Our customer builds drive modules for packaging and handling machines and supplies them to one large machine manufacturer, which reopens the price every year. It needs a compact, self-cooled servo motor to drive belts, screws and gearboxes on axes that need no holding brake. The motor has to replace others in existing machines, so everything it bolts or plugs to is fixed.

It mounts by an IEC 60072 FF100 flange: 89 mm square, spigot 80 j6 × 3 mm, four 7 mm holes on a 100 mm circle. The shaft end is 14 k6 × 30 mm, with a 5 × 5 × 20 mm key and an M5 centre thread. The machine's cables end in M23 plugs with 28 mm nuts, six-pole for power and twelve-pole for signals. Both must be able to leave together, to the front or to the rear. The existing drive reads a two-pole resolver and winding temperature sensors. The shaft lies level or points down.

The maker is an electric motor works. Its press dies free one piece per stroke, and its plastic profiles cannot have walls under 0.5 mm.

| Need | Target or limit |
|---|---|
| Volume | 10,000 a year |
| Works cost | EUR 190 at most |
| Continuous duty | 3.1 N m at 3,750 rpm (1.2 kW), in 40 °C air, on a 270 mm square aluminium plate |
| Peak torque | 15 N m |
| Drive output | 330 V; 2.5 A continuous, 15 A peak |
| Shaft load | 600 N across the middle of the shaft end |
| Bearing life | 15,000 h at that load and rated speed |
| Length behind flange face | 230 mm, connectors turned any way, without plugs |
| Width in the row | 92 mm; motors stand at 95 mm pitch, connectors facing out of the row |
| Mass | 6 kg |
| Protection | IP54 |

# The design

**What the duty asks**

3.1 N m at 3,750 rpm is 3.1 × 392.7 rad/s = 1,217 W. The shaft drives directly, so the magnets must give every newton metre. Three loads size the rest: continuous torque heats the winding, 15 N m twists the shaft, and 600 N bends it and loads the front bearing.

**No tube round the iron**

The row leaves 92 mm. A usual motor has a tube round its stator; with a 4 mm wall, the iron shrinks to 84 mm. Torque goes roughly with the square of diameter, so a 60 mm stack would have to grow to 60 × (88/84)² = 66 mm. That fits the length, but it adds iron, copper, magnets and the tube itself, plus a joint for the heat to cross. The cost aim decides against it.

Instead the painted stack is the middle of the housing, 88 mm round. Four M5 × 90 screws in its corner lobes clamp it between two cast shields. Five smaller sheets at each end, 83 mm across, centre the shields. Their rim and bore are cut in one stroke, which keeps the 0.5 mm air gap even.

**Magnets that fit the length**

Ferrite magnets are cheaper, but their remanence is about 0.4 T against 1.2 T for warm neodymium. The stack would have to be three times as long, and the motor 208 + 120 = 328 mm instead of at most 230. So the rotor carries 16 neodymium magnets of 9.1 g under glass tape. At rated torque the pull on the rotor's surface is 3.1 / (2π × 0.0223² × 0.06) = 16.5 kPa, reasonable for a motor without a fan.

Eight poles give 250 Hz at rated speed, which suits 0.5 mm sheet. With twelve teeth, cogging repeats every 360/24 = 15°. The magnets therefore lie in two rows 7.5° apart, so that the main ripple cancels. One rotor sheet serves both: its key sits 3.75° off a pole, and the rear pack is turned over.

**Copper on single teeth**

Coils that span several teeth cross each other at the ends, with longer turns and more heat. One coil on each tooth stands about 7 mm out of the iron, and a needle can wind it. At 12 × 10,000 coils in 2,000 hours, the winder has a minute for each.

Each coil has 75 turns of 0.63 mm wire, four in series per phase. I calculate 82 V per 1,000 rpm with warm magnets, or 308 V at rated speed. Ten percent more turns would need 338 V, which the drive does not have. Torque comes to 1.34 N m per ampere: 15 N m takes 11.2 A before saturation, leaving a quarter of the drive's peak current for it.

The slots are lined with PPSU profile at the maker's 0.5 mm minimum. PPS formers insulate the ends. A printed circuit board joins the coils, in place of hand-made joints.

**Shaft and bearings**

The front bearing's centre lies 30.7 mm behind the load, and the bearings are 111.3 mm apart. The rear one takes 600 × 30.7 / 111.3 = 166 N, the front one 766 N. A 6203, rated about 9.6 kN, would last (9,600/766)³ million turns, or 8,700 h. A 6204 at 12.7 kN gives about 20,000 h, so it goes in front. At the rear, with the wave washer's 90 N endwise, a 6202 of 7.8 kN carries the equivalent of about 300 N and lasts over 70,000 h.

The rear bearing fixes the shaft endwise. The front one floats against a wave washer as the motor warms, and an O-ring in its seat stops the outer ring from creeping.

The shaft is C45. Its highest nominal stress is at the keyway's inner end, 10 mm from the load. Bending is 6,000 / 205 = 29 MPa and torsion 15,000 / 474 = 32 MPa, together 62 MPa. The 14 mm shoulder behind it, with a 0.4 mm fillet, comes to 59 MPa. Even if all of it reversed, a high notch factor of 2.5 gives 62 × 2.5 = 155 MPa, against a fatigue strength of some 250 MPa for C45.

**Castings and dies for 10,000 a year**

Front shield, rear shield, rear housing and cap are die-cast in aluminium A380. In grey iron, the roughly 0.86 kg of castings would gain 1.4 kg and use up the margin to the 6 kg limit. Die casting also gives the bosses, ribs and most hole leads for nothing, so machining is left mostly to seats, joint faces and holes. It asks for draft, 0.6° on the long outer sides and 1.2 to 2.5° on the main cores, and for 0.5 mm of stock on the turned faces.

Stator, register and rotor sheets are stamped from 0.5 mm electrical steel. A rotor sheet could be cut from the slug of the stator's bore, but the maker's dies free one piece per stroke. There are three dies, and that slug is scrap.

**Keeping water out**

With the shaft level or down, a 0.2 mm gap with a grease groove can do without a lip seal's friction and wear. A sponge gasket seals the rear housing, whose corner fingers bottom in the shield and set its squeeze. O-rings seal the cap, the long screws and the connectors. Sealant goes between stack and shields.

**Two cables that leave together**

With the connectors one behind the other, one cable would run into the other connector. They sit side by side, 30 mm apart, which leaves 2 mm between the 28 mm nuts. Their angled heads swivel by hand.

Inside, three phase leads and the sensor wires pass a rubber grommet in the rear shield. They end in latching receptacles on a plastic holder, which bridges the resolver and guards its turning nut. The connectors are wired on the bench to matching plugs. An earth lead runs to the rear shield, and from there a slotted pin presses on every stator sheet. No cable crosses to the rotor.

**Order of assembly, and service**

The rear bearing is clamped in its shield and pressed onto the finished rotor. The wound stator then slides over from the front. The front bearing, 47 mm across, cannot pass the 45.6 mm bore, so it follows. This group goes into the front shield and the tie screws close it.

Resolver, earth lead and plug holder come next, then gasket, housing and connectors. The plugs are pushed home through the cap's opening. For service, the cap and housing come off without disturbing the bearings, which gives access to the resolver. A new bearing means splitting the motor.

**Check against the brief**

One change, given under continuous torque, is still missing from the model that follows, and release waits for it.

- **Volume:** to be tested; the coil winder sets the pace.
- **Works cost:** not costed; this must be done against the EUR 190 before release, longer stack included. The missing tube, die castings, stamped sheets, machine-wound coils and connection board serve it.
- **3.1 N m continuous:** missed by my estimate, and to be tested. I estimate the winding at 153 °C, give or take 10, against class F's 155 °C. This is the weakest point. The thermistors respond at 150 °C, so the drive would stop the motor at its rated duty. The stack must grow into the 22 mm of length still free, with fewer turns of thicker wire; how far has to be worked out, and it costs iron, copper, magnets and part of the 0.8 kg in hand.
- **Peak 15 N m:** the shaft holds; the torque is to be tested.
- **Drive output:** to be tested. I estimate 327 V and 2.46 A at the rated point, so there is almost no margin. Fewer turns lower the first but raise the second, so the new winding must be worked out against both.
- **600 N on the shaft:** met, 155 MPa at the notch against some 250 MPa.
- **Bearing life:** met for fatigue, about 20,000 h against 15,000 h. Grease life is to be worked out from the grease maker's data, then tested, as the rear bearing may reach 130 °C.
- **Length:** met, 208 mm at worst, with a connector turned almost to the rear; the cap ends at 203 mm.
- **Width in the row:** met, 89.6 mm over the lobes, with the connector heads facing front or rear. While it is swung round, a head reaches some 55 mm from the axis, so neighbouring motors must be turned one at a time.
- **Mass:** met, under 5.2 kg.
- **IP54:** to be tested, above all at the shaft gap and at the housing's corners, where the gasket seals on a band only 1.7 mm wide.
- **Mounting, shaft end, plugs and feedback:** met. The flange is 89 mm square, with a spigot 80 j6 × 3 mm and four 7 mm holes on 100 mm; the shaft end is 14 k6 × 30 mm, with a 5 × 5 × 20 mm key and an M5 thread; the M23 sockets have six and twelve pins. Both heads swing from front to rear by way of the outside. Past either end, a head is free only while the other faces outward. The bought resolver has two poles, and a silicon sensor and two thermistors lie on the winding.

design.py (build123d, millimetres) builds the pieces and their assembly, and ends with product, the parts list, where each made piece names the folder of its shop programs. Its other words: bodies: what moves as one, the first standing still; joins: how the copies of a body hold; joints: a tree, each at 0 in the pose drawn; cables: drawn only; order: each copy with the way it comes from, and how far; show: about six seconds of the product at work; stands: false if it is held, hung or bolted down; mounted: what a wall, door or bench holds; in_place: wound, tied or threaded where it sits; carries: the load of its use; yearly: how many are made in a year; spec: the ratings, loads, sizes and flows of such a product; drives: what moves each axis. Part 1 of 3:

FILE: design.py
"""Compact brushless servo motor: 1.2 kW, 89 mm flange, resolver, no brake.

Every piece is built about the motor's axis: z points to the shaft's tip, +x to the connectors, +y up.
Stations are measured from the flange's face.
"""
import functools
import math

from build123d import *


# Stations along the axis
SHAFT_END_L = 30
FLANGE_T = 8
FRONT_L = 49
SHEET_T = 0.5
SHEETS = 120  # one more or less brings a stack within 0.25 of its length; the wave washer takes up the rest
STACK_L = SHEETS * SHEET_T
SHIELD_L = 19.5
GASKET_GAP = 1
HOUSING_L = 57
CAP_L = 16.5
STACK_FRONT = -FRONT_L
STACK_REAR = STACK_FRONT - STACK_L
STACK_MID = STACK_FRONT - STACK_L / 2
SHIELD_REAR = STACK_REAR - SHIELD_L
HOUSING_FRONT = SHIELD_REAR - GASKET_GAP
HOUSING_REAR = HOUSING_FRONT - HOUSING_L

# Outline of the stack and the front shield
BODY_R = 44
LOBE_X, LOBE_Y, LOBE_R = 22, 36.5, 7.3
FLAT_X, FLAT_HALF = 43.6, 25.9
WING_X, WING_HALF = 40, 28.4
GROOVES_AT, GROOVE_W, GROOVE_DEPTH = (19.4, 22.3), 2.1, 0.4
BLEND_R = 0.8
SEAM_STEP = 0.1  # the stack stands so far proud of the front shield
CORNERS = ((1, 1), (-1, 1), (-1, -1), (1, -1))
LOBES = [(sx * LOBE_X, sy * LOBE_Y) for sx, sy in CORNERS]

# Outline of the rear shield, the housing and the cap, where they are widest
CROWN_R, BAND_R, REAR_LOBE_R = 44.3, 46, 8.3
PAD_X, PAD_HALF = 44.2, 29.4
REAR_BLEND_R = 1.2
AXIS_HEIGHT = LOBE_Y + REAR_LOBE_R

# Die casting
SKIN_DRAFT = 0.6
CORE_DRAFT = 1.5
BOSS_DRAFT = 2.5
POCKET_DRAFT = 4
CORE_R = 0.8  # round edge of a core
STOCK = 0.5  # on faces that are machined
LEAD_IN = 0.5  # chamfer of seats and spigots
EDGE_BREAK = 0.3  # where a machined face ends in the open

# Flange: IEC 60072 FF100
FLANGE_W, FLANGE_CORNER_D, FLANGE_EDGE_R = 89, 120, 1
PILOT_D, PILOT_H = 80, 3  # j6
PILOT_BORE = 71
FACE_RECESS = 1.5  # inside the pilot: a hub that is drawn to the shaft's shoulder turns clear
BOLT_CIRCLE, BOLT_HOLE = 100, 7
FACE_POCKET_DEPTH, FACE_RIM, BOLT_BOSS_R = 3, 2.2, 6  # pockets in the mounting face
LOBE_CORE_D, LOBE_CORE_DEPTH, LOBE_CORE_R = 6.4, 30, 44.6  # cored out from those pockets

# Inside of the front shield
FRONT_WALL = FACE_RECESS + 4.5
CAVITY_R = 40
WING_POCKET = (39.2, 24.4, 3)  # half width, half height, corner radius
TIE_BOSS_R = 4.8
FRONT_HUB_D, FRONT_HUB_L = 54, FACE_RECESS + 23
RIB_T, FRONT_RIBS, FRONT_RIB_L = 2.2, 8, FRONT_HUB_L - 1
WAVE_SEAT = FACE_RECESS + 5  # below the flange's face
GLAND_D, GREASE_D, GREASE_W, GREASE_AT = 20.2, 23, 2, FACE_RECESS + 1.5  # gap seal with a grease groove
RECESS_D, RECESS_DEPTH = 83.04, 2.7  # takes the stack's register

# Bearings: bore, outside, width, inner ring's outside
# Both have C3 clearance for their tight, warm inner rings; rings, FKM seals and polyurea grease bear 150 C
FRONT_BEARING = (20, 47, 14, 28.6)  # 6204, floats
REAR_BEARING = (15, 35, 11, 21.4)  # 6202, both rings clamped
FRONT_SEAT_D, REAR_SEAT_D = 47.02, 35.01  # H7
WAVE_OD, WAVE_ID, WAVE_T, WAVE_HIGH = 46.6, 39.2, 0.6, 2.2  # 3.9 high when free, 90 N
FRONT_BEARING_REAR = -(WAVE_SEAT + WAVE_HIGH + FRONT_BEARING[2])
SEAT_RING, SEAT_GROOVE_D, SEAT_GROOVE_W = (47, 1.5), 49.55, 2  # greased, squeezed by 15%: the floating ring slides but doesn't creep
SEAT_GROOVE_AT = FRONT_BEARING_REAR + FRONT_BEARING[2] / 2
REAR_SHOULDER = -4  # from the rear shield's gasket face
REAR_BEARING_REAR = SHIELD_REAR + REAR_SHOULDER
REAR_BEARING_FRONT = REAR_BEARING_REAR + REAR_BEARING[2]
RETAINER_D, RETAINER_BORE, RETAINER_T, RETAINER_EAR_R = 41, 30, 3, 3.4
RETAINER_R, RETAINER_ANGLES = 21.5, (15, 135, 255)  # its ears lie between the winding heads
RETAINER_DRAW = 0.2  # the outer ring stands so far proud of its hub, so that the screws clamp the ring

# Screws: head across, head high, key
CAP_SCREW_HEADS = {3: (5.5, 3, 2.5), 4: (7, 4, 3), 5: (8.5, 5, 4)}  # ISO 4762
CLEARANCE = {3: 3.4, 4: 4.5, 5: 5.5}
PITCH = {3: 0.5, 4: 0.7, 5: 0.8}
TIE_M, TIE_L = 5, 90
# A blind hole is tapped 2.5 pitches or more beyond its screw's tip
TIE_TAP, TIE_DRILL, TIE_CORE_D = 14, 15.5, 3.6  # depths from the stack's face, cored lead
HOUSING_M, HOUSING_SCREW_L, HOUSING_SCREW_X, HOUSING_SCREW_Y = 4, 60, 36, 21
HOUSING_TAP, HOUSING_DRILL = 9, 10.2
HOUSING_SCREWS = [(sx * HOUSING_SCREW_X, sy * HOUSING_SCREW_Y) for sx, sy in CORNERS]
HEAD_BORE_D, HEAD_BORE_DEPTH = 7.5, 4.2
HEAD_RING, HEAD_RING_D = (7, 1.5), 10.8  # seals each head's bore against the cap
CAP_M, CAP_SCREW_L, CAP_SINK_D = 4, 10, 9  # ISO 10642
CAP_TAP, CAP_DRILL = 8.6, 9.7
SMALL_M, SMALL_SCREW_L, SMALL_TAP, SMALL_DRILL = 3, 8, 7.1, 7.9  # for the resolver's clamps, the plug holder and the connectors
RETAINER_SCREW_L, RETAINER_HEAD_D = 14, 6
RETAINER_HEAD_SEAT = REAR_SHOULDER + REAR_BEARING[2] + RETAINER_T - RETAINER_SCREW_L

# Stator: 12 teeth, 75 turns on each, four coils in series, in star: 5.4 ohms cold; 82 V at 1,000 rpm and 1.34 N m/A with warm magnets
TEETH = 12
BORE_D = 45.6
TOOTH_W, SHOE_X, SLOT_X = 5.4, 24.3, 36  # the flank runs from shoe to slot bottom; 1.7 T in the tooth
SLOT_OPENING, SHOE_TIP, SLOT_CORNER_R = 2.4, 23.9, 0.8
REGISTER_D, REGISTER_SHEETS = 83, 5  # smaller sheets at each end centre the shields
REGISTER_L = REGISTER_SHEETS * SHEET_T
IRON_L = STACK_L + 2 * REGISTER_L
IRON_FRONT, IRON_REAR = STACK_FRONT + REGISTER_L, STACK_REAR - REGISTER_L
EARTH_PIN_AT, EARTH_PIN_D, EARTH_PIN_WALL, EARTH_PIN_L = (38.6, 23.6), 5, 0.5, 65  # springs against every sheet and into the rear shield
EARTH_PIN_DEPTH = EARTH_PIN_L - STACK_L + 1

# Insulation of the slots: liner and former overlap, for 3.4 of creepage to the iron; liner and wedge close the slot's mouth
LINER_T, LINER_PLAY, LINER_OUT = 0.5, 0.05, 1  # an extruded profile; it stands out of the iron at each end
LINER_L = IRON_L + 2 * LINER_OUT
LINING = LINER_T + LINER_PLAY
WEDGE_T, WEDGE_W, WEDGE_X, WEDGE_L = 0.5, 5.4, 36.3, 73  # its head lies on the liner's flaps, its web parts the two phases
SKIRT_ROOM, SKIRT_PLAY, SKIRT_L, SKIRT_LEAD = 1, 0.05, 2.4, 0.1  # the formers' skirts reach into wider slots of the register
PEG_R, PEG_D, PEG_L, PEG_HOLE = 31, 1.5, 2, 1.6  # clocks a former on the register
FORMER_BORE, FORMER_X = 46, 37
FOOT_H = LINER_OUT + 0.1  # the saddles shut the liners in
SADDLE_W = TOOTH_W + 2 * LINING
SADDLE_H, SADDLE_R = 2, 0.8
INNER_CHEEK_H, CHEEK_H, FRONT_CHEEK_H, CHEEK_DRAFT = 6.2, 8.3, 9, 0.75

# Coils: 38 mm2 take 83 wires in layers, so 75 fill 90% of the places and 72% of the section
COIL_IN, COIL_OUT = 25.1, SLOT_X - LINING
COIL_BUILD = (2.3, 5.05)  # at the shoe and at the slot's bottom; leaves a lane of 2.3 for a needle of 2
WIRE_D = 0.68  # 0.63 and its enamel
PIN_X, PIN_Y, PIN_D, PIN_HOLE, PIN_L, PIN_DEPTH = 37.1, 6.6, 1.02, 1, 8, 3  # terminals for a coil's start and finish, seen along its tooth
POST_D, POST_H = 2.7, 6
START_SLOT_W, START_FLOOR = 1.2, 3  # the start runs down a slot, clear of the layers and 3.3 from the iron
SENSOR_SIZE, SLEEVE_WALL, SLEEVE_L, SENSOR_X = (2.4, 4, 1.6), 0.4, 9, 28.7  # on the winding heads
KTY_TOOTH, PTC_TEETH = 8, (9, 10)  # one on each phase

# Connection ring, and the cover over its joints
RING_ID, RING_T, RING_INSET = 55, 1.6, 1.85  # its rim follows the rear shield's cavity
COIL_END_HOLE, LEAD_HOLE, LEAD_R = 1.3, 1.9, 33.3
FED_TEETH, LEAD_ANGLES = (5, 6, 7), (165, 180, 195)  # U, V and W start here
RING_PEG_R, RING_PEG_ANGLES, RING_PEG_D, RING_PEG_HOLE, RING_PEG_L = 37.3, (0, 90), 1.6, 1.8, 3.1  # they find the ring before the pins do, and one way only
RING_FRONT = IRON_REAR - CHEEK_H
RING_REAR = RING_FRONT - RING_T
COVER_T, COVER_FLOOR, COVER_PLAY, COVER_ROOM, COVER_L, COVER_BORE = 0.9, 1, 0.25, 1.8, 11.5, 57
COVER_GAP_R, COVER_GAP_HALF_ANGLE = 35.5, 27  # for the leads
COVER_CORNER_R = 0.5  # inside; the outside has one wall more
PHASE_LEAD_D, SENSOR_LEAD_D, RESOLVER_LEAD_D = 2.1, 0.8, 2.4  # 1.5 mm2 in PTFE; sensor wire in polyimide and PTFE; six cores in a sleeve

# Rotor: 8 poles in two rows, air gap 0.5
POLES, SKEW = 8, 7.5  # the sheet's key lies half the skew off a pole, and the rear pack is turned over
CORE_D, CORE_BORE = 38, 22
CORE_KEY_W, CORE_KEY_R = 4.85, 10.25
CORE_HOLE_D, CORE_HOLE_R = 5.5, 15  # keep the inertia low
CORE_RIB_W, CORE_RIB_H = 1.2, 0.6  # space the magnets
MAGNET_T, MAGNET_EDGE, MAGNET_ARC = 3, 2.4, 41
PACK_L = STACK_L / 2
MAGNET_L = PACK_L - 0.4  # each lies against its balance ring, and has its play in the middle
WRAP_T = 0.3
BALANCE_D, BALANCE_T = 42, 3
BALANCE_BORE = CORE_BORE - 0.03  # the aluminium stays tight on the hot shaft
BALANCE_HOLES, BALANCE_HOLE_D, BALANCE_HOLE_R = 8, 4.5, 16  # take balancing putty

# Resolver, size 21
RESOLVER_FLANGE_D, RESOLVER_FLANGE_T, RESOLVER_D, RESOLVER_L = 55, 6, 52, 26
RESOLVER_BORE, RESOLVER_ROTOR_D, RESOLVER_HUB_D, RESOLVER_SET_BACK, RESOLVER_ROTOR_L = 12.51, 33, 22, 1, 28
RESOLVER_SEAT, RESOLVER_SEAT_D = -8, 55.02  # from the rear shield's gasket face
RESOLVER_FRONT = SHIELD_REAR + RESOLVER_SEAT
RESOLVER_ROTOR_FRONT = RESOLVER_FRONT - RESOLVER_SET_BACK
RESOLVER_ROTOR_REAR = RESOLVER_ROTOR_FRONT - RESOLVER_ROTOR_L
CLAMP_R, CLAMP_ANGLES, CLAMP_BOSS_R = 31, (60, 120, 240, 300), 4.8  # each boss carries the whole heel; no lead crosses the key's way
CLAMP_D, CLAMP_BORE, CLAMP_T, CLAMP_HEEL, CLAMP_HEEL_AT = 9, 3.2, 2.5, 0.3, 1.8  # synchro clamp
NUT_M, NUT_PITCH, NUT_D, NUT_H = 12, 1, 21, 7.6  # self-locking shaft nut GUK M12 x 1
NUT_COLLAR, NUT_SLOT = (18, 3), (3, 1.5)  # round its locking ring: across, high; wide, deep

# Shaft: end to IEC 60072, 14 k6 x 30; keyway to DIN 6885; centre thread to DIN 332 D
SHAFT_END_D, SHAFT_CHAMFER = 14, 1
K6, K5 = 0.006, 0.005  # the middle of each fit, ISO 286
KEY_B, KEY_H, KEY_L = 5, 5, 20
KEYWAY_B, KEYWAY_DEPTH = 4.97, 3  # P9
CORE_KEYWAY_R = 10.1  # floor of the keyway under the rotor's packs
CENTRE_M, CENTRE_TAP, CENTRE_DRILL, CENTRE_SINK_D = 5, 14.5, 17, 7
REAR_CENTRE_D = 4
GLAND_SHAFT_D, GLAND_SHAFT_L = 19.8, WAVE_SEAT + 1
END_SEAT_D, FRONT_JOURNAL_D, REAR_JOURNAL_D = SHAFT_END_D + K6, FRONT_BEARING[0] + K5, REAR_BEARING[0] + K5
COLLAR_D, CORE_SEAT_D, NECK_D, RESOLVER_SHAFT_D = 26, 22.05, 20, 12.49
RELIEF_D, RELIEF_W, THREAD_L = 10.5, 2, 9.5
SHAFT_FILLET = 0.4
COLLAR_REAR = STACK_FRONT + BALANCE_T
CORE_SEAT_REAR = STACK_REAR - BALANCE_T - 1.5
JOURNAL_REAR = REAR_BEARING_REAR + 0.5  # ends inside the inner ring, which the nut clamps through resolver and spacer
SHAFT_REAR = RESOLVER_ROTOR_REAR - THREAD_L
SPACER_D, SPACER_BORE = 20, 12.6
SPACER_L = REAR_BEARING_REAR - RESOLVER_ROTOR_FRONT

# Rear shield, from its gasket face
SHIELD_BEVEL_L = 2.2
SHIELD_PLATE, SHIELD_FLOOR, SHIELD_FLOOR_R = 3.5, 0.3, 39.2  # the floor lies below the turned face
REAR_CAVITY_R, REAR_TIE_BOSS_R, SCREW_BOSS_R, REAR_CAVITY_BLEND = 41, 3.9, 2.9, 2.5  # at the cavity's mouth
REAR_HUB_D, SHOULDER_BORE, RETAINER_BOSS_R = 42.6, 29, 3.4
HUB_FACE_R = RETAINER_R + RETAINER_BOSS_R + 1
REAR_HUB_TOP = REAR_SHOULDER + REAR_BEARING[2] - RETAINER_DRAW
TURRET_R, TURRET_POCKET_R, TURRET_RIBS = 30, 26.8, 6
TURRET_TOP = RESOLVER_SEAT - RESOLVER_FLANGE_T + CLAMP_HEEL  # the clamps bridge from here to the resolver's flange
WINDOW_IN, WINDOW_OUT, WINDOW_HALF_ANGLE, WINDOW_CORNER_R = 30.7, 38.9, 26, 2.5  # passes the winding's leads with their receptacles on
GROMMET_T, GROMMET_LIP, GROMMET_LIP_HALF_ANGLE = 4, (0.4, 0.7), 18  # its lip catches in front of the plate: wide, high
GROMMET_HOLE, GROMMET_SLIT, SENSOR_LEAD_ANGLE = 2.1, 1.2, 201.5  # the leads snap in from the side
EARTH_M, EARTH_SCREW_L, EARTH_R, EARTH_ANGLE, EARTH_BOSS_R = 4, 8, 33, 144, 4
EARTH_TAP, EARTH_DRILL = 8.5, 10
LUG_T, LUG_REACH, LUG_H, LUG_BARREL, LUG_TURN, LOCK_T = 0.75, 6.3, 11, 3.3, 241, 1.2  # angled ring terminal
NOTCH_X, NOTCH_Y, NOTCH_DEPTH, NOTCH_R = 40.4, 22.3, 3.5, 1.7
PRY_DEPTH, PRY_ANGLE = 0.5, 25  # flats on the lobes, for levering the housing off

# Rear housing, from its gasket face
FINGER_PLAY = 0.1
FINGER_L = NOTCH_DEPTH + GASKET_GAP  # the fingers bottom in their notches and set the gasket's squeeze
DIE_SEAM_Z, DIE_SEAM_STEP = -35, 0.1  # a fine step runs round the housing
ROOM_R, LOBE_ROOM_R, SCREW_ROOM_R = 40.4, 4.9, 3.4
SOCKET_RIB_X, SOCKET_RIB_W, SOCKET_RIB_END = 33.9, 4.6, 3  # two ribs take the connectors' inner screws
ROOM_DRAFT = 1.2
END_WALL, CAP_BORE = 6, 67
END_BOSS_R, END_BOSS_H, LOBE_BOSS_H = 5, 8.3, 11.7  # inside the end wall, at the long screws and at the cap's
END_POCKET_X, END_POCKET_W, END_POCKET_L, END_POCKET_DEPTH = 38.5, 6, 28, 3.2  # under the cap
GASKET_T, GASKET_INSET = 1.5, 0.2  # sponge, squeezed by a third; by 15% at least with sheet 0.2 thin and gap 0.1 wide
SEAT_X = 43.2  # milled seat of the connectors
SOCKET_Z, SOCKET_HOLE, SOCKET_HOLE_DEPTH = -39, 18, 12
SOCKET_PITCH = 30  # side by side: two plugs with nuts of 28 leave together, to the front or to the rear
SIGNAL_Y, POWER_Y = SOCKET_PITCH / 2, -SOCKET_PITCH / 2
SOCKET_W, SOCKET_T, SOCKET_PCD, SOCKET_D, SOCKET_BACK = 28, 2.5, 32, 23, 3  # M23 x 1 angled flange socket
SWIVEL_H, SWIVEL_D = 12, 17
SWIVEL_ANGLE = 130  # each way from straight outward, 260 in all; there its barrel reaches the other socket's elbow
ELBOW_D, ELBOW_W, ELBOW_H, SOCKET_L = 20, 16.8, 27, 38  # the screws pass beside the elbow
SOCKET_RING, FACE_GROOVE = (20, 1.5), 1.15  # a cord of 1.5 is squeezed by 23%
POWER_PIN_R, SIGNAL_PIN_R = 5.5, (6, 2.2)
LABEL_SIDE, LABEL_R, LABEL_T, LABEL_Z, LABEL_X = 31, 2.5, 0.1, -20.5, -2
NAMEPLATE_SIZE = (32, 34)

# Cap, from its seat
CAP_FLANGE_T, CAP_INSET, CAP_EDGE_R = 3.5, 0.2, 2
DOME_D, DOME_EDGE_R, DOME_DRAFT = 67, 2.5, 2
DOME_WALL, SPIGOT_D, SPIGOT_BORE, SPIGOT_L = 3, 66.9, 60.6, 6.5
CAP_RING, CAP_GROOVE_D, CAP_GROOVE_AT, CAP_GROOVE_W = (63, 2), 63.6, 1.8, 3  # greased, squeezed by 15%
CAP_NOTCH_R, CAP_NOTCH_ANGLE, CAP_NOTCH_W, CAP_NOTCH_DEPTH = 42, 45, 8, 1.5  # two, opposite each other, for a blade to lever the cap off

# Inner connectors, under the cap: a receptacle's width, its length, and its place across the holder
POWER_LINK, RESOLVER_LINK, SENSOR_LINK = (17.4, 22, 0), (9.3, 16, 17.4), (6.8, 16, -17.8)
LINKS = (POWER_LINK, RESOLVER_LINK, SENSOR_LINK)
LINK_H, LINK_WALL, LINK_PLAY, LINK_DEPTH, LINK_MOUTH_X, POLE_PITCH = 6.4, 0.7, 0.1, 9, 3, 4
PLUG_OUT, LATCH_W, LATCH_T, LATCH_AT, LATCH_BARB = 8, 3, 0.8, 3, 0.5

# Plug holder, rearward from the turret: a bridge over the resolver, with a guard round all that turns
HOLDER_T, HOLDER_H, HOLDER_PLATE = 1.6, 34.3, (42, 48, 8)  # wide, long, corner radius
LEG_Y, LEG_W, LEG_DRAFT = 27.4, 16, 3  # inside, at the plate
HOLDER_CORNER_R, HOLDER_ROOT_R = 0.8, 0.5  # between walls; at the feet, ledges and hooks
HOLDER_SCREW_Y, HOLDER_FOOT_T, HOLDER_FOOT_L, HOLDER_BOSS_R = 34, 2.5, 4, 3.5
GUARD_R, GUARD_L = 18, 13
LEDGE_H, LEDGE_T, STOP_H = 2, 1.2, 0.6  # under and at the ends of a receptacle
HOOK_T, HOOK_W, HOOK_BARB, HOOK_HEAD, HOOK_WINDOW = 1, 4, 0.4, 1.6, 1.1
WINDOW_DRAFT = 3  # of a hook's edges, and of the three open sides of the window under its barb
LINK_FLOOR = HOLDER_H + HOLDER_T + LEDGE_H

BASE = (Align.CENTER, Align.CENTER, Align.MIN)
TOP = (Align.CENTER, Align.CENTER, Align.MAX)


def polar(r, angle):
    return r * math.cos(math.radians(angle)), r * math.sin(math.radians(angle))


CLAMPS, EARTH = [polar(CLAMP_R, a) for a in CLAMP_ANGLES], polar(EARTH_R, EARTH_ANGLE)
RETAINER_SCREWS, HOLDER_SCREWS = [polar(RETAINER_R, a) for a in RETAINER_ANGLES], [(0, side * HOLDER_SCREW_Y) for side in (1, -1)]
LOBE_CORES = [polar(LOBE_CORE_R, math.degrees(math.atan2(y, x))) for x, y in LOBES]


def turned(x, y, angle):
    c, s = polar(1, angle)
    return x * c - y * s, x * s + y * c


def rise(length, angle):
    return length * math.tan(math.radians(angle))


def four_ways(quarter):
    """A closed outline from its first quarter, which runs anticlockwise."""
    half = quarter + [(-x, y) for x, y in reversed(quarter)]
    return half + [(-x, -y) for x, y in half]


def section(*points):
    """Half of an axial section, as (radius, z), ready to be revolved."""
    with BuildSketch(Plane.XZ) as half:
        with BuildLine():
            Polyline(*points, close=True)
        make_face()
    return half.sketch


def at_level(sketch, z):
    return sketch.moved(Location((0, 0, z)))


def sector(inner, outer, half_angle):
    """Part of a ring, about -x, where the winding's leads lie."""
    with BuildSketch() as part:
        Circle(outer)
        Polygon((0, 0), polar(2 * outer, 180 - half_angle), polar(2 * outer, 180 + half_angle), align=None, mode=Mode.INTERSECT)
        Circle(inner, mode=Mode.SUBTRACT)
    return part.sketch


def circle_edge(part, r, z):
    return part.edges().filter_by(GeomType.CIRCLE).sort_by(lambda edge: abs(edge.radius - r) + abs(edge.arc_center.Z - z))[0]


def drilled(d, depth, tap=0, tap_depth=0):
    """A blind hole down from z = 0 with a 140 degree point; its thread stands at the major diameter."""
    mouth = [(tap / 2, 0), (tap / 2, -tap_depth), (d / 2, -tap_depth)] if tap else [(d / 2, 0)]
    with BuildPart() as hole:
        revolve(section((0, 0), *mouth, (d / 2, -depth), (0, -depth - rise(d / 2, 20))), Axis.Z)
    return hole.part


def tapped(m, tap_depth, drill_depth):
    return drilled(m - PITCH[m], drill_depth, m, tap_depth)


# ---------------------------------------------------------------- outlines


def body_outline(grow=0.0):
    """Round yoke, two grooved flats on wings, and four lobes for the tie screws."""
    flat, slide = FLAT_X + grow, rise(grow, 22.5)
    bevel = math.degrees(math.atan2(WING_HALF - FLAT_HALF, FLAT_X - WING_X))
    quarter = []
    for y in GROOVES_AT:
        mouth, floor = GROOVE_W / 2 - slide, GROOVE_W / 2 - GROOVE_DEPTH - slide
        quarter += [(flat, y - mouth), (flat - GROOVE_DEPTH, y - floor), (flat - GROOVE_DEPTH, y + floor), (flat, y + mouth)]
    quarter += [(flat, FLAT_HALF + rise(grow, 45 - bevel / 2)), (WING_X + rise(grow, bevel / 2), WING_HALF + grow)]
    with BuildSketch() as outline:
        Circle(BODY_R + grow)
        Rectangle(2 * WING_X, 3 * BODY_R, mode=Mode.INTERSECT)
        Polygon(*four_ways(quarter), align=None)
        with Locations(*LOBES):
            Circle(LOBE_R + grow)
        fillet([v for v in outline.vertices() if abs(math.hypot(v.X, v.Y) - BODY_R - grow) < 0.01], BLEND_R - grow / 2)
    return outline.sketch


def rear_outline(crown=CROWN_R, band=BAND_R, lobe=REAR_LOBE_R, pad=PAD_X, half=PAD_HALF):
    """Crowns between the lobes, wider bands at the corners, and two plain flats."""
    with BuildSketch() as outline:
        Circle(band)
        Rectangle(2 * WING_X, 3 * BODY_R, mode=Mode.INTERSECT)
        Rectangle(2 * LOBE_X, 3 * BODY_R, mode=Mode.SUBTRACT)
        with BuildSketch():
            Circle(crown)
            Rectangle(2 * LOBE_X + 2, 3 * BODY_R, mode=Mode.INTERSECT)
        Rectangle(2 * pad, 2 * half)
        with Locations(*LOBES):
            Circle(lobe)
        fillet([v for v in outline.vertices() if abs(v.X) < pad - 1], REAR_BLEND_R)
    return outline.sketch


def rear_outline_less(inset):
    return rear_outline(*(size - inset for size in (CROWN_R, BAND_R, REAR_LOBE_R, PAD_X, PAD_HALF)))


def shield_cavity(grow=0.0):
    """Room for the winding heads: round, with pockets in the wings and bosses for the tie screws."""
    x, y, corner = WING_POCKET
    with BuildSketch() as cavity:
        Circle(CAVITY_R + grow)
        RectangleRounded(2 * (x + grow), 2 * (y + grow), corner + grow)
        with Locations(*LOBES):
            Circle(TIE_BOSS_R - grow, mode=Mode.SUBTRACT)
        fillet([v for v in cavity.vertices() if abs(math.hypot(v.X, v.Y) - CAVITY_R - grow) < 0.01 and abs(v.Y) > y - 1], 2 + grow)
    return cavity.sketch


def rear_cavity(grow=0.0):
    """Room for the terminals: round, with bosses for the tie screws and for the housing's."""
    with BuildSketch() as cavity:
        Circle(REAR_CAVITY_R + grow)
        for r, places in ((REAR_TIE_BOSS_R, LOBES), (SCREW_BOSS_R, HOUSING_SCREWS)):
            with Locations(*places):
                Circle(r - grow, mode=Mode.SUBTRACT)
        fillet([v for v in cavity.vertices() if abs(math.hypot(v.X, v.Y) - REAR_CAVITY_R - grow) < 0.01 and abs(v.Y) > 1], REAR_CAVITY_BLEND + grow)
    return cavity.sketch


def within_rear_cavity(inset, rear, front):
    """A body that follows the drafted cavity, from one level of the rear shield to another."""
    with BuildPart() as body:
        loft([at_level(rear_cavity(-inset - rise(SHIELD_L + STOCK - z, BOSS_DRAFT)), z) for z in (rear, front)], ruled=True)
    return body.part


def corner_blocks(x, y, radius, reach=12):
    """The four corners of the flats, beyond x and y."""
    with BuildSketch() as corners:
        with GridLocations(2 * x + reach, 2 * y + reach, 2, 2):
            RectangleRounded(reach, reach, radius)
    return corners.sketch


# ---------------------------------------------------------------- castings


def face_pockets():
    """Four pockets between the pilot, the flange's rim and the bolt bosses."""
    with BuildSketch() as pockets:
        Rectangle(FLANGE_W - 2 * FACE_RIM, FLANGE_W - 2 * FACE_RIM)
        Circle(BOLT_CIRCLE / 2 + 1, mode=Mode.INTERSECT)
        Circle(PILOT_D / 2 + 1, mode=Mode.SUBTRACT)
        with PolarLocations(BOLT_CIRCLE / 2, 4, 45):
            Circle(BOLT_BOSS_R, mode=Mode.SUBTRACT)
        with PolarLocations(0, 2):
            Rectangle(FLANGE_W, LOBE_X, mode=Mode.SUBTRACT)
            Rectangle(LOBE_X, FLANGE_W, mode=Mode.SUBTRACT)
        fillet(pockets.vertices(), 1)
    return pockets.sketch


def cored_bolt_hole():
    """Two pins that meet at the parting; what the drill leaves of their flared roots breaks the hole's edges."""
    mouth = BOLT_HOLE / 2 + EDGE_BREAK
    with BuildPart() as hole:
        revolve(section((0, STOCK), (mouth + STOCK, STOCK), (mouth - FLANGE_EDGE_R, -FLANGE_EDGE_R), (mouth - 2 * EDGE_BREAK, 2 * EDGE_BREAK - FLANGE_T),
                        (mouth, -FLANGE_T), (0, -FLANGE_T)), Axis.Z)
    return hole.part


@functools.cache
def front_shield_casting():
    hub_r, bore_r = FRONT_HUB_D / 2, FRONT_SEAT_D / 2 - STOCK
    hub_l = FRONT_HUB_L - FRONT_WALL
    with BuildPart() as casting:
        with BuildSketch(Plane.XY.offset(-FLANGE_EDGE_R)) as flange:
            Rectangle(FLANGE_W, FLANGE_W)
            Circle(FLANGE_CORNER_D / 2, mode=Mode.INTERSECT)
            fillet(flange.vertices(), 2)
        extrude(amount=FLANGE_EDGE_R - FLANGE_T, taper=SKIN_DRAFT)
        fillet(casting.faces().sort_by(Axis.Z)[0].edges(), FLANGE_EDGE_R)
        extrude(flange.sketch, amount=FLANGE_EDGE_R + STOCK, taper=25)
        # The body starts inside the flange, whose round edge stands just proud of its flats
        loft([at_level(body_outline(rise(FRONT_L + z, SKIN_DRAFT) - SEAM_STEP), z) for z in (FLANGE_EDGE_R - FLANGE_T, -FRONT_L - STOCK)], ruled=True)
        top = PILOT_H + STOCK
        revolve(section((PILOT_BORE / 2, 0), (PILOT_D / 2 + STOCK + 0.2, 0), (PILOT_D / 2 + STOCK, top), (PILOT_BORE / 2, top)), Axis.Z)
        revolve(section((0, -FACE_RECESS), (PILOT_BORE / 2, -FACE_RECESS), (PILOT_BORE / 2 + 1, top), (0, top)), Axis.Z, mode=Mode.SUBTRACT)
        fillet(circle_edge(casting, PILOT_BORE / 2, -FACE_RECESS), CORE_R)
        with BuildPart(mode=Mode.SUBTRACT) as core:
            extrude(at_level(shield_cavity(), -FRONT_L - STOCK), amount=FRONT_L + STOCK - FRONT_WALL, taper=CORE_DRAFT)
            fillet(core.faces().sort_by(Axis.Z)[-1].edges(), CORE_R)
        with Locations((0, 0, -FRONT_WALL)):
            Cone(hub_r, hub_r + rise(hub_l, BOSS_DRAFT), hub_l, align=TOP)
        fillet(circle_edge(casting, hub_r, -FRONT_WALL), 1.5)
        with BuildSketch(Plane.XY.offset(-FRONT_WALL)):
            with PolarLocations((hub_r + CAVITY_R) / 2, FRONT_RIBS):
                Rectangle(CAVITY_R - hub_r + 3, RIB_T + 2 * rise(FRONT_RIB_L - FRONT_WALL, BOSS_DRAFT))
        extrude(amount=FRONT_WALL - FRONT_RIB_L, taper=BOSS_DRAFT)
        revolve(section((0, -WAVE_SEAT - STOCK), (bore_r - rise(hub_l, CORE_DRAFT), -WAVE_SEAT - STOCK), (bore_r, -FRONT_HUB_L), (0, -FRONT_HUB_L)), Axis.Z, mode=Mode.SUBTRACT)
        with Locations(*[(x, y, -FRONT_L - STOCK) for x, y in LOBES]):
            Cone(TIE_CORE_D / 2, TIE_CORE_D / 2 - rise(3 * TIE_CORE_D, BOSS_DRAFT), 3 * TIE_CORE_D, align=BASE, mode=Mode.SUBTRACT)
        with PolarLocations(BOLT_CIRCLE / 2, 4, 45):
            add(cored_bolt_hole(), mode=Mode.SUBTRACT)
        with BuildPart(mode=Mode.SUBTRACT) as pockets:
            extrude(at_level(face_pockets(), STOCK), amount=FACE_POCKET_DEPTH + STOCK, dir=(0, 0, -1), taper=POCKET_DRAFT)
            fillet(pockets.faces().group_by(Axis.Z)[0].edges(), 0.5)
        with Locations(*LOBE_CORES):
            Cone(LOBE_CORE_D / 2 - rise(LOBE_CORE_DEPTH, 1.75), LOBE_CORE_D / 2, LOBE_CORE_DEPTH, align=TOP, mode=Mode.SUBTRACT)
    return casting.part


def make_front_shield():
    seat_r, recess_r, gland_r, far = FRONT_SEAT_D / 2, RECESS_D / 2, GLAND_D / 2, FLANGE_CORNER_D
    with BuildPart() as shield:
        add(front_shield_casting())
        # Flange face and pilot
        revolve(section((PILOT_D / 2, 0), (far, 0), (far, 2 * PILOT_H), (0, 2 * PILOT_H), (0, PILOT_H), (PILOT_D / 2 - LEAD_IN, PILOT_H),
                        (PILOT_D / 2, PILOT_H - LEAD_IN)), Axis.Z, mode=Mode.SUBTRACT)
        # Face and recess for the stack, bearing seat, gap seal
        revolve(section((0, 1), (gland_r, 1), (gland_r, -GREASE_AT), (GREASE_D / 2, -GREASE_AT), (GREASE_D / 2, -GREASE_AT - GREASE_W),
                        (gland_r, -GREASE_AT - GREASE_W), (gland_r, -WAVE_SEAT), (seat_r, -WAVE_SEAT), (seat_r, LEAD_IN - FRONT_HUB_L),
                        (seat_r + LEAD_IN, -FRONT_HUB_L), (seat_r + LEAD_IN, RECESS_DEPTH - FRONT_L), (recess_r, RECESS_DEPTH - FRONT_L),
                        (recess_r, LEAD_IN - FRONT_L), (recess_r + LEAD_IN, -FRONT_L), (far, -FRONT_L), (far, -FRONT_L - 2), (0, -FRONT_L - 2)),
                Axis.Z, mode=Mode.SUBTRACT)
        with Locations((0, 0, SEAT_GROOVE_AT)):
            Cylinder(SEAT_GROOVE_D / 2, SEAT_GROOVE_W, mode=Mode.SUBTRACT)
        with PolarLocations(BOLT_CIRCLE / 2, 4, 45):
            Cylinder(BOLT_HOLE / 2, FLANGE_T, align=TOP, mode=Mode.SUBTRACT)
        with Locations(*[Location((x, y, -FRONT_L), (180, 0, 0)) for x, y in LOBES]):
            add(tapped(TIE_M, TIE_TAP, TIE_DRILL), mode=Mode.SUBTRACT)
            Cylinder(CLEARANCE[TIE_M] / 2, RECESS_DEPTH, align=TOP, mode=Mode.SUBTRACT)
    return shield.part


def lead_window(rear=SHIELD_FLOOR):
    """Through the rear shield's plate, widening to the rear."""
    with BuildPart() as window:
        for z in (rear, SHIELD_PLATE):
            inset = rise(z - SHIELD_FLOOR, POCKET_DRAFT)
            with BuildSketch(Plane.XY.offset(z)) as crescent:
                add(sector(WINDOW_IN + inset, WINDOW_OUT - inset, WINDOW_HALF_ANGLE - math.degrees(inset / WINDOW_IN)))
                fillet(crescent.vertices(), WINDOW_CORNER_R - inset)
        loft(ruled=True)
    return window.part


def cast_notches(stock=0.3):
    with BuildPart() as notches:
        extrude(at_level(corner_blocks(NOTCH_X + stock, NOTCH_Y + stock, NOTCH_R), -STOCK), amount=NOTCH_DEPTH + STOCK - stock, taper=POCKET_DRAFT)
    return notches.part


@functools.cache
def rear_shield_casting():
    side_l, front = SHIELD_L - SHIELD_BEVEL_L, SHIELD_L + STOCK
    hub_r, bore_r = REAR_HUB_D / 2, REAR_SEAT_D / 2 - STOCK
    turret_l, seat_r = SHIELD_FLOOR - TURRET_TOP + STOCK, RESOLVER_SEAT_D / 2 - STOCK
    spread, pocket_l = rise(turret_l, CORE_DRAFT), SHIELD_PLATE - REAR_SHOULDER
    with BuildPart() as casting:
        # Sides, and the bevel down to the stack's outline
        loft([at_level(rear_outline(), -STOCK), at_level(rear_outline_less(rise(side_l + STOCK, SKIN_DRAFT)), side_l),
              at_level(rear_outline(BODY_R - 0.1, BODY_R - 0.3, LOBE_R - 0.2, FLAT_X - 0.2, WING_HALF - 0.4), front)], ruled=True)
        with Locations((0, 0, -STOCK)):
            Cone(SHIELD_FLOOR_R + 0.3, SHIELD_FLOOR_R, STOCK + SHIELD_FLOOR, align=BASE, mode=Mode.SUBTRACT)
        # Turret for the resolver, with bosses for its clamps, the plug holder and the earth screw
        for r, places in ((TURRET_R, [(0, 0)]), (CLAMP_BOSS_R, CLAMPS), (HOLDER_BOSS_R, HOLDER_SCREWS), (EARTH_BOSS_R, [EARTH])):
            with Locations((0, 0, SHIELD_FLOOR)), Locations(*places):
                Cone(r, r + spread, turret_l, align=TOP)
        with BuildSketch(Plane.XY.offset(TURRET_TOP - STOCK)):
            with GridLocations(0, TURRET_R + HOLDER_SCREW_Y - 1, 1, 2):
                Rectangle(2 * HOLDER_BOSS_R - 1, HOLDER_SCREW_Y - TURRET_R + 1)
        extrude(amount=turret_l, taper=-CORE_DRAFT)
        revolve(section((0, RESOLVER_SEAT - STOCK), (seat_r - 0.3, RESOLVER_SEAT - STOCK), (seat_r, TURRET_TOP - STOCK), (0, TURRET_TOP - STOCK)), Axis.Z, mode=Mode.SUBTRACT)
        with BuildPart(mode=Mode.SUBTRACT) as core:
            add(within_rear_cavity(0, SHIELD_PLATE, front))
            fillet(core.faces().sort_by(Axis.Z)[0].edges(), CORE_R)
            revolve(section((0, SHIELD_PLATE), (TURRET_POCKET_R + rise(pocket_l, POCKET_DRAFT), SHIELD_PLATE), (TURRET_POCKET_R, REAR_SHOULDER), (0, REAR_SHOULDER)), Axis.Z)
        with BuildSketch(Plane.XY.offset(REAR_SHOULDER)):
            with PolarLocations((hub_r + TURRET_POCKET_R) / 2, TURRET_RIBS, RETAINER_ANGLES[0]):
                Rectangle(TURRET_POCKET_R - hub_r + 4, RIB_T + 2 * rise(pocket_l, POCKET_DRAFT))
        extrude(amount=pocket_l, taper=POCKET_DRAFT)
        # Hub of the bearing, with bosses for the retainer's screws
        top = REAR_HUB_TOP + STOCK
        hub_l, waist_r = top - REAR_SHOULDER, hub_r + rise(top - SHIELD_PLATE, BOSS_DRAFT)
        revolve(section((0, REAR_SHOULDER), (waist_r + rise(pocket_l, POCKET_DRAFT), REAR_SHOULDER), (waist_r, SHIELD_PLATE), (hub_r, top), (0, top)), Axis.Z)
        with Locations((0, 0, REAR_SHOULDER)), Locations(*RETAINER_SCREWS):
            Cone(RETAINER_BOSS_R + rise(hub_l, BOSS_DRAFT), RETAINER_BOSS_R, hub_l, align=BASE)
        revolve(section((0, REAR_SHOULDER + STOCK), (bore_r - rise(hub_l, CORE_DRAFT), REAR_SHOULDER + STOCK), (bore_r, top), (0, top)), Axis.Z, mode=Mode.SUBTRACT)
        # Cores in the corners: leads for the housing's screws, and from the stack's side for the earth pin
        with Locations((0, 0, -STOCK)), Locations(*HOUSING_SCREWS):
            Cone(1.5, 1.1, HOUSING_TAP, align=BASE, mode=Mode.SUBTRACT)
        with Locations(*[(sx * EARTH_PIN_AT[0], sy * EARTH_PIN_AT[1], front) for sx, sy in CORNERS]):
            Cone(1.6, 2, EARTH_PIN_DEPTH, align=TOP, mode=Mode.SUBTRACT)
        add(lead_window(), mode=Mode.SUBTRACT)
        with Locations(*[(x, y, -STOCK) for x, y in LOBES]):
            Cone(TIE_CORE_D / 2, CLEARANCE[TIE_M] / 2 - 0.25, front + STOCK, align=BASE, mode=Mode.SUBTRACT)
        # Cores that thin the notched corners, the roots of the turret's bosses and the earth boss
        add(cast_notches(), mode=Mode.SUBTRACT)
        with Locations(*[(x, y, SHIELD_PLATE) for x, y in (EARTH, *CLAMPS, *HOLDER_SCREWS)]):
            Cone(1.3, 1.7, SHIELD_PLATE + 1, align=TOP, mode=Mode.SUBTRACT)
        with Locations((*EARTH, TURRET_TOP - STOCK)):
            Cone(1.5, 1.1, 9, align=BASE, mode=Mode.SUBTRACT)
    return casting.part


def pry_flats():
    """Where each flat on a lobe lies: its middle, and the way it faces."""
    ways = [90 - PRY_ANGLE, 90 + PRY_ANGLE, 270 - PRY_ANGLE, 270 + PRY_ANGLE]
    return [((x + polar(REAR_LOBE_R - PRY_DEPTH, a)[0], y + polar(REAR_LOBE_R - PRY_DEPTH, a)[1]), a) for (x, y), a in zip(LOBES, ways)]


def make_rear_shield():
    seat_r, recess_r, resolver_r, far = REAR_SEAT_D / 2, RECESS_D / 2, RESOLVER_SEAT_D / 2, FLANGE_CORNER_D
    with BuildPart() as shield:
        add(rear_shield_casting())
        # From the stack's side: face, recess, end of the hub, bearing seat
        revolve(section((0, RESOLVER_SEAT - 1), (SHOULDER_BORE / 2, RESOLVER_SEAT - 1), (SHOULDER_BORE / 2, REAR_SHOULDER), (seat_r, REAR_SHOULDER),
                        (seat_r, REAR_HUB_TOP - LEAD_IN), (seat_r + LEAD_IN, REAR_HUB_TOP), (HUB_FACE_R, REAR_HUB_TOP), (HUB_FACE_R, SHIELD_L - RECESS_DEPTH),
                        (recess_r, SHIELD_L - RECESS_DEPTH), (recess_r, SHIELD_L - LEAD_IN), (recess_r + LEAD_IN, SHIELD_L), (far, SHIELD_L),
                        (far, SHIELD_L + 2), (0, SHIELD_L + 2)), Axis.Z, mode=Mode.SUBTRACT)
        # From the rear: resolver seat, top of the turret, gasket face
        revolve(section((0, RESOLVER_SEAT), (resolver_r, RESOLVER_SEAT), (resolver_r, TURRET_TOP + LEAD_IN), (resolver_r + LEAD_IN, TURRET_TOP),
                        (SHIELD_FLOOR_R - 0.5, TURRET_TOP), (SHIELD_FLOOR_R - 0.5, 0), (far, 0), (far, TURRET_TOP - 2), (0, TURRET_TOP - 2)), Axis.Z, mode=Mode.SUBTRACT)
        extrude(corner_blocks(NOTCH_X, NOTCH_Y, NOTCH_R), amount=NOTCH_DEPTH, mode=Mode.SUBTRACT)
        with Locations(*[Location((*place, 0), way) for place, way in pry_flats()]):
            Box(2, REAR_LOBE_R, NOTCH_DEPTH, align=(Align.MIN, Align.CENTER, Align.MIN), mode=Mode.SUBTRACT)
        with Locations(*LOBES):
            Cylinder(CLEARANCE[TIE_M] / 2, SHIELD_L, align=BASE, mode=Mode.SUBTRACT)
        with Locations(*[Location((x, y, 0), (180, 0, 0)) for x, y in HOUSING_SCREWS]):
            add(tapped(HOUSING_M, HOUSING_TAP, HOUSING_DRILL), mode=Mode.SUBTRACT)
        with Locations((0, 0, RESOLVER_SEAT)), Locations(*RETAINER_SCREWS):
            Cylinder(CLEARANCE[SMALL_M] / 2, REAR_HUB_TOP - RESOLVER_SEAT, align=BASE, mode=Mode.SUBTRACT)
            Cylinder(RETAINER_HEAD_D / 2, RETAINER_HEAD_SEAT - RESOLVER_SEAT, align=BASE, mode=Mode.SUBTRACT)
        with Locations((*EARTH_PIN_AT, SHIELD_L)):
            add(drilled(EARTH_PIN_D, EARTH_PIN_DEPTH), mode=Mode.SUBTRACT)
        with Locations(*[Location((x, y, TURRET_TOP), (180, 0, 0)) for x, y in (*CLAMPS, *HOLDER_SCREWS)]):
            add(tapped(SMALL_M, SMALL_TAP, SMALL_DRILL), mode=Mode.SUBTRACT)
        with Locations(Location((*EARTH, TURRET_TOP), (180, 0, 0))):
            add(tapped(EARTH_M, EARTH_TAP, EARTH_DRILL), mode=Mode.SUBTRACT)
    return shield.part


def housing_room():
    """Round, with hollow lobes and ways for the long screws."""
    with BuildSketch() as room:
        Circle(ROOM_R)
        with Locations(*LOBES):
            Circle(LOBE_ROOM_R)
        with Locations(*HOUSING_SCREWS):
            Circle(SCREW_ROOM_R)
        fillet([v for v in room.vertices() if abs(math.hypot(v.X, v.Y) - ROOM_R) < 0.01 and abs(v.Y) > 1], CORE_R)
    return room.sketch


def socket_ribs():
    """Between the connectors, from the end wall to just past their inner screws."""
    reach = polar(SOCKET_PCD / 2, 45)[0]
    front = SOCKET_Z + reach + SOCKET_RIB_END
    with BuildPart() as ribs:
        with BuildSketch(Plane.XY.offset(front)):
            with Locations((SOCKET_RIB_X, 0)), GridLocations(0, SOCKET_PITCH - 2 * reach, 1, 2):
                RectangleRounded(ROOM_R + 1 - SOCKET_RIB_X, SOCKET_RIB_W, 1, align=(Align.MIN, Align.CENTER))
        extrude(amount=END_WALL - HOUSING_L - 1 - front, taper=-ROOM_DRAFT)
    return ribs.part

def housing_inset(z):
    """How far draft and die seam have taken the housing's outline in."""
    return rise(STOCK - z, SKIN_DRAFT) + DIE_SEAM_STEP * (z < DIE_SEAM_Z)


@functools.cache
def rear_housing_casting():
    bore_r = CAP_BORE / 2 - STOCK
    with BuildPart() as casting:
        # Sides, and a cast chamfer that breaks the edge of the face for the cap
        sides = [at_level(rear_outline_less(housing_inset(z)), z) for z in (STOCK, DIE_SEAM_Z, DIE_SEAM_Z - 2 * DIE_SEAM_STEP, EDGE_BREAK - HOUSING_L)]
        loft([*sides, at_level(rear_outline_less(housing_inset(-HOUSING_L) + EDGE_BREAK + STOCK), -HOUSING_L - STOCK)], ruled=True)
        with BuildSketch(Plane.XY.offset(STOCK)):
            wide, high = PAD_X - NOTCH_X + STOCK, PAD_HALF - NOTCH_Y + STOCK
            with GridLocations(2 * PAD_X - wide, 2 * PAD_HALF - high, 2, 2):
                Rectangle(wide, high)
        extrude(amount=FINGER_L, taper=CORE_DRAFT)
        with BuildPart(mode=Mode.SUBTRACT) as core:
            extrude(at_level(housing_room(), STOCK), amount=END_WALL - HOUSING_L - STOCK, taper=ROOM_DRAFT)
            fillet(core.faces().sort_by(Axis.Z)[0].edges(), CORE_R)
        add(socket_ribs())
        for high, places in ((END_BOSS_H, HOUSING_SCREWS), (LOBE_BOSS_H, LOBES)):
            with Locations((0, 0, high - HOUSING_L)), Locations(*places):
                Cone(END_BOSS_R + rise(high - END_WALL + 1, POCKET_DRAFT), END_BOSS_R, high - END_WALL + 1, align=TOP)
        with Locations((0, 0, -HOUSING_L - STOCK)):
            Cone(bore_r - 0.4, bore_r, END_WALL + STOCK, align=BASE, mode=Mode.SUBTRACT)
            with Locations(*LOBES):
                Cone(1.5, 1.1, CAP_TAP, align=BASE, mode=Mode.SUBTRACT)
            with Locations(*HOUSING_SCREWS):
                Cone(HEAD_BORE_D / 2 - 0.2, HEAD_BORE_D / 2 - STOCK, HEAD_BORE_DEPTH, align=BASE, mode=Mode.SUBTRACT)
                Cone(CLEARANCE[HOUSING_M] / 2 + 0.1, CLEARANCE[HOUSING_M] / 2 - 0.3, END_BOSS_H - 1, align=BASE, mode=Mode.SUBTRACT)
        with BuildPart(mode=Mode.SUBTRACT) as pockets:
            with BuildSketch(Plane.XY.offset(-HOUSING_L - STOCK)):
                with PolarLocations(END_POCKET_X, 2):
                    RectangleRounded(END_POCKET_W, END_POCKET_L, 2)
            extrude(amount=END_POCKET_DEPTH + STOCK, taper=POCKET_DRAFT)
            fillet(pockets.faces().group_by(Axis.Z)[-1].edges(), CORE_R)
    return casting.part


def socket_screws():
    """The screws of both connectors, as (y, z) on the housing."""
    return [(y + polar(SOCKET_PCD / 2, a)[0], SOCKET_Z + polar(SOCKET_PCD / 2, a)[1]) for y in (POWER_Y, SIGNAL_Y) for a in (45, 135, 225, 315)]


def seat_edge(z):
    """How far the broken edge of the connectors' seat lies from its middle."""
    return PAD_HALF - rise(STOCK - z, SKIN_DRAFT) - DIE_SEAM_STEP / 2 - EDGE_BREAK


def make_rear_housing():
    bore_r, far = CAP_BORE / 2, FLANGE_CORNER_D
    seat = Plane.YZ.offset(SEAT_X)
    with BuildPart() as housing:
        add(rear_housing_casting())
        # Gasket face round the fingers, and their tips
        with BuildSketch():
            Circle(far)
            add(corner_blocks(NOTCH_X + FINGER_PLAY, NOTCH_Y + FINGER_PLAY, NOTCH_R + 0.2), mode=Mode.SUBTRACT)
        extrude(amount=2 * FINGER_L, mode=Mode.SUBTRACT)
        split(bisect_by=Plane.XY.offset(FINGER_L), keep=Keep.BOTTOM)
        # Face and bore for the cap
        revolve(section((0, END_WALL - HOUSING_L + 1), (bore_r, END_WALL - HOUSING_L + 1), (bore_r, 1 - HOUSING_L), (bore_r + rise(1, 30), -HOUSING_L),
                        (far, -HOUSING_L), (far, -HOUSING_L - 2), (0, -HOUSING_L - 2)), Axis.Z, mode=Mode.SUBTRACT)
        with Locations(*[(x, y, -HOUSING_L) for x, y in HOUSING_SCREWS]):
            Cylinder(CLEARANCE[HOUSING_M] / 2, END_BOSS_H + 1, align=BASE, mode=Mode.SUBTRACT)
            Cylinder(HEAD_BORE_D / 2, HEAD_BORE_DEPTH, align=BASE, mode=Mode.SUBTRACT)
            Cylinder(HEAD_RING_D / 2, FACE_GROOVE, align=BASE, mode=Mode.SUBTRACT)
        with Locations(*[Location((x, y, -HOUSING_L), (180, 0, 0)) for x, y in LOBES]):
            add(tapped(CAP_M, CAP_TAP, CAP_DRILL), mode=Mode.SUBTRACT)
        # Seat of the two connectors
        split(bisect_by=seat, keep=Keep.BOTTOM)
        for side in (1, -1):
            for z in (FINGER_L + 1, -HOUSING_L - 1):
                with BuildSketch(Plane.XY.offset(z)):
                    with Locations((SEAT_X, side * (seat_edge(z) + 1))):
                        RegularPolygon(1, 4)
            loft(ruled=True, mode=Mode.SUBTRACT)
        with Locations(*[seat.location * Location((y, SOCKET_Z)) for y in (POWER_Y, SIGNAL_Y)]):
            Cylinder(SOCKET_HOLE / 2, SOCKET_HOLE_DEPTH, align=TOP, mode=Mode.SUBTRACT)
        with Locations(*[seat.location * Location(place) for place in socket_screws()]):
            add(tapped(SMALL_M, SMALL_TAP, SMALL_DRILL), mode=Mode.SUBTRACT)
    return housing.part


def cap_notches():
    with BuildPart() as notches:
        with BuildSketch(Plane.XY.offset(STOCK)):
            with PolarLocations(CAP_NOTCH_R, 2, CAP_NOTCH_ANGLE):
                RectangleRounded(2 * CAP_NOTCH_W, CAP_NOTCH_W, 1.5, align=(Align.MIN, Align.CENTER))
        extrude(amount=-STOCK - CAP_NOTCH_DEPTH, taper=POCKET_DRAFT)
    return notches.part


@functools.cache
def cap_casting():
    inset = housing_inset(-HOUSING_L) + CAP_INSET
    dome_l, room_l = CAP_L - CAP_FLANGE_T, CAP_L - DOME_WALL + SPIGOT_L + STOCK
    with BuildPart() as casting:
        extrude(at_level(rear_outline_less(inset), STOCK), amount=-CAP_FLANGE_T - STOCK, taper=BOSS_DRAFT)
        fillet([e for e in casting.faces().sort_by(Axis.Z)[0].edges() if abs(e.center().Y) > 1], CAP_EDGE_R)
        with Locations((0, 0, -CAP_L)):
            Cone(DOME_D / 2 - rise(dome_l, DOME_DRAFT), DOME_D / 2, dome_l, align=BASE)
        fillet(casting.faces().filter_by(Plane.XY).sort_by(Axis.Z)[1].inner_wires()[0].edges(), CORE_R)
        fillet(casting.faces().sort_by(Axis.Z)[0].edges(), DOME_EDGE_R)
        with Locations((0, 0, STOCK)):
            Cone(SPIGOT_D / 2 + STOCK + 0.3, SPIGOT_D / 2 + STOCK, SPIGOT_L, align=BASE)
        with BuildPart(mode=Mode.SUBTRACT) as core:
            with Locations((0, 0, DOME_WALL - CAP_L)):
                Cone(SPIGOT_BORE / 2 - rise(room_l, 2), SPIGOT_BORE / 2, room_l, align=BASE)
            fillet(core.faces().sort_by(Axis.Z)[0].edges(), 1.5)
        add(cap_notches(), mode=Mode.SUBTRACT)
    return casting.part


def make_cap():
    r, root, far = SPIGOT_D / 2, CAP_GROOVE_D / 2, FLANGE_CORNER_D
    with BuildPart() as cap:
        add(cap_casting())
        revolve(section((r, 0), (far, 0), (far, 2 * SPIGOT_L), (0, 2 * SPIGOT_L), (0, SPIGOT_L), (r - LEAD_IN, SPIGOT_L), (r, SPIGOT_L - LEAD_IN),
                        (r, CAP_GROOVE_AT + CAP_GROOVE_W), (root, CAP_GROOVE_AT + CAP_GROOVE_W), (root, CAP_GROOVE_AT), (r, CAP_GROOVE_AT)), Axis.Z, mode=Mode.SUBTRACT)
        with Locations(*[Location((x, y, -CAP_FLANGE_T), (180, 0, 0)) for x, y in LOBES]):
            CounterSinkHole(CLEARANCE[CAP_M] / 2, CAP_SINK_D / 2, CAP_FLANGE_T + 1, 90)
    return cap.part


def gasket_outline():
    with BuildSketch() as outline:
        add(rear_outline_less(GASKET_INSET))
        add(corner_blocks(NOTCH_X, NOTCH_Y, NOTCH_R), mode=Mode.SUBTRACT)
        Circle(ROOM_R, mode=Mode.SUBTRACT)
        with Locations(*LOBES):
            Circle(LOBE_ROOM_R, mode=Mode.SUBTRACT)
        with Locations(*HOUSING_SCREWS):
            Circle(HOUSING_M / 2 + 0.05, mode=Mode.SUBTRACT)
    return outline.sketch


def make_gasket():
    with BuildPart() as gasket:
        extrude(gasket_outline(), amount=GASKET_T)
    return gasket.part


# ---------------------------------------------------------------- stator

HALF_PITCH = 180 / TEETH
TOOTH_ANGLES = [2 * k * HALF_PITCH for k in range(TEETH)]


def slot_wall():
    """Corners of a slot that lies along +x, from one shoe's tip round to the other."""
    side = [(SHOE_TIP, -SLOT_OPENING / 2), turned(SHOE_X, TOOTH_W / 2, -HALF_PITCH), turned(SLOT_X, TOOTH_W / 2, -HALF_PITCH)]
    return side + [(SLOT_X / math.cos(math.radians(HALF_PITCH)), 0)] + [(x, -y) for x, y in reversed(side)]


def inside_of(points, distance):
    """A line of corners, set off to its left."""
    points = [Vector(p) for p in points]
    normals = [(b - a).normalized().rotate(Axis.Z, 90) for a, b in zip(points, points[1:])]
    mitres = [normals[0], *((a + b) / (1 + a.dot(b)) for a, b in zip(normals, normals[1:])), normals[-1]]
    return [p + m * distance for p, m in zip(points, mitres)]


def slot_outline(grow=0.0):
    mouth = (BORE_D / 2 - 1, SLOT_OPENING / 2)
    with BuildSketch() as slot:
        Polygon(*inside_of([(mouth[0], -mouth[1]), *slot_wall(), mouth], -grow), align=None)
        fillet([v for v in slot.vertices() if abs(v.Y) > SLOT_OPENING or v.X > SLOT_X], SLOT_CORNER_R + grow)
    return slot.sketch


def register_slot(grow=SKIRT_ROOM):
    """Wider than the stator's, and open to the bore."""
    mouth = turned(BORE_D / 2 - 2, TOOTH_W / 2, -HALF_PITCH)
    with BuildSketch() as slot:
        Polygon(*inside_of([mouth, *slot_wall()[2:-2], (mouth[0], -mouth[1])], -grow), align=None)
        fillet([v for v in slot.vertices() if v.X > SHOE_X], SLOT_CORNER_R + grow)
    return slot.sketch


def stator_sheet(outside, slot):
    with BuildSketch() as sheet:
        add(outside)
        Circle(BORE_D / 2, mode=Mode.SUBTRACT)
        with PolarLocations(0, TEETH, HALF_PITCH):
            add(slot, mode=Mode.SUBTRACT)
        with Locations(*LOBES):
            Circle(CLEARANCE[TIE_M] / 2, mode=Mode.SUBTRACT)
    return sheet.sketch


def make_stator_lamination():
    with BuildPart() as lamination:
        extrude(stator_sheet(body_outline(), slot_outline()), amount=SHEET_T)
        with Locations(EARTH_PIN_AT):
            Cylinder(EARTH_PIN_D / 2, SHEET_T, align=BASE, mode=Mode.SUBTRACT)
    return lamination.part


def make_register_lamination():
    with BuildSketch() as disc:
        Circle(REGISTER_D / 2)
        with Locations((PEG_R, 0)):
            Circle(PEG_HOLE / 2, mode=Mode.SUBTRACT)
    with BuildPart() as lamination:
        extrude(stator_sheet(disc.sketch, register_slot()), amount=SHEET_T)
    return lamination.part


def make_slot_liner():
    """Along the slot's walls, with a flap out to the tip of each shoe."""
    outside, inside = inside_of(slot_wall(), LINER_PLAY), inside_of(slot_wall(), LINING)
    with BuildPart() as liner:
        with BuildSketch():
            with BuildLine():
                FilletPolyline(*outside, radius=SLOT_CORNER_R - LINER_PLAY)
                FilletPolyline(*inside, radius=SLOT_CORNER_R - LINING)
                Line(outside[0], inside[0])
                Line(outside[-1], inside[-1])
            make_face()
        extrude(amount=LINER_L)
    return liner.part


def make_slot_wedge():
    tip, root = inside_of(slot_wall(), LINING)[:2]
    edge = tip + (root - tip) * ((WEDGE_W / 2 + tip.Y) / (tip.Y - root.Y))
    half = [(tip.X, tip.Y), (edge.X, edge.Y), (edge.X + WEDGE_T, edge.Y), (tip.X + WEDGE_T, tip.Y), (tip.X + WEDGE_T, -WEDGE_T / 2), (WEDGE_X, -WEDGE_T / 2)]
    with BuildPart() as wedge:
        with BuildSketch() as profile:
            Polygon(*half, *[(x, -y) for x, y in reversed(half)], align=None)
            fillet([v for v in profile.vertices() if abs(v.Y) < WEDGE_T and v.X < COIL_IN], WEDGE_T)
        extrude(amount=WEDGE_L)
    return wedge.part


def former_wall(high):
    """Twelve flats behind the coils."""
    with BuildPart() as wall:
        for x, taper, mode in ((FORMER_X, CHEEK_DRAFT, Mode.ADD), (COIL_OUT, -CHEEK_DRAFT, Mode.SUBTRACT)):
            with BuildSketch(Plane.XY.offset(FOOT_H)):
                RegularPolygon(x, TEETH, major_radius=False, rotation=HALF_PITCH)
            extrude(amount=high - FOOT_H, taper=taper, mode=mode)
    return wall.part
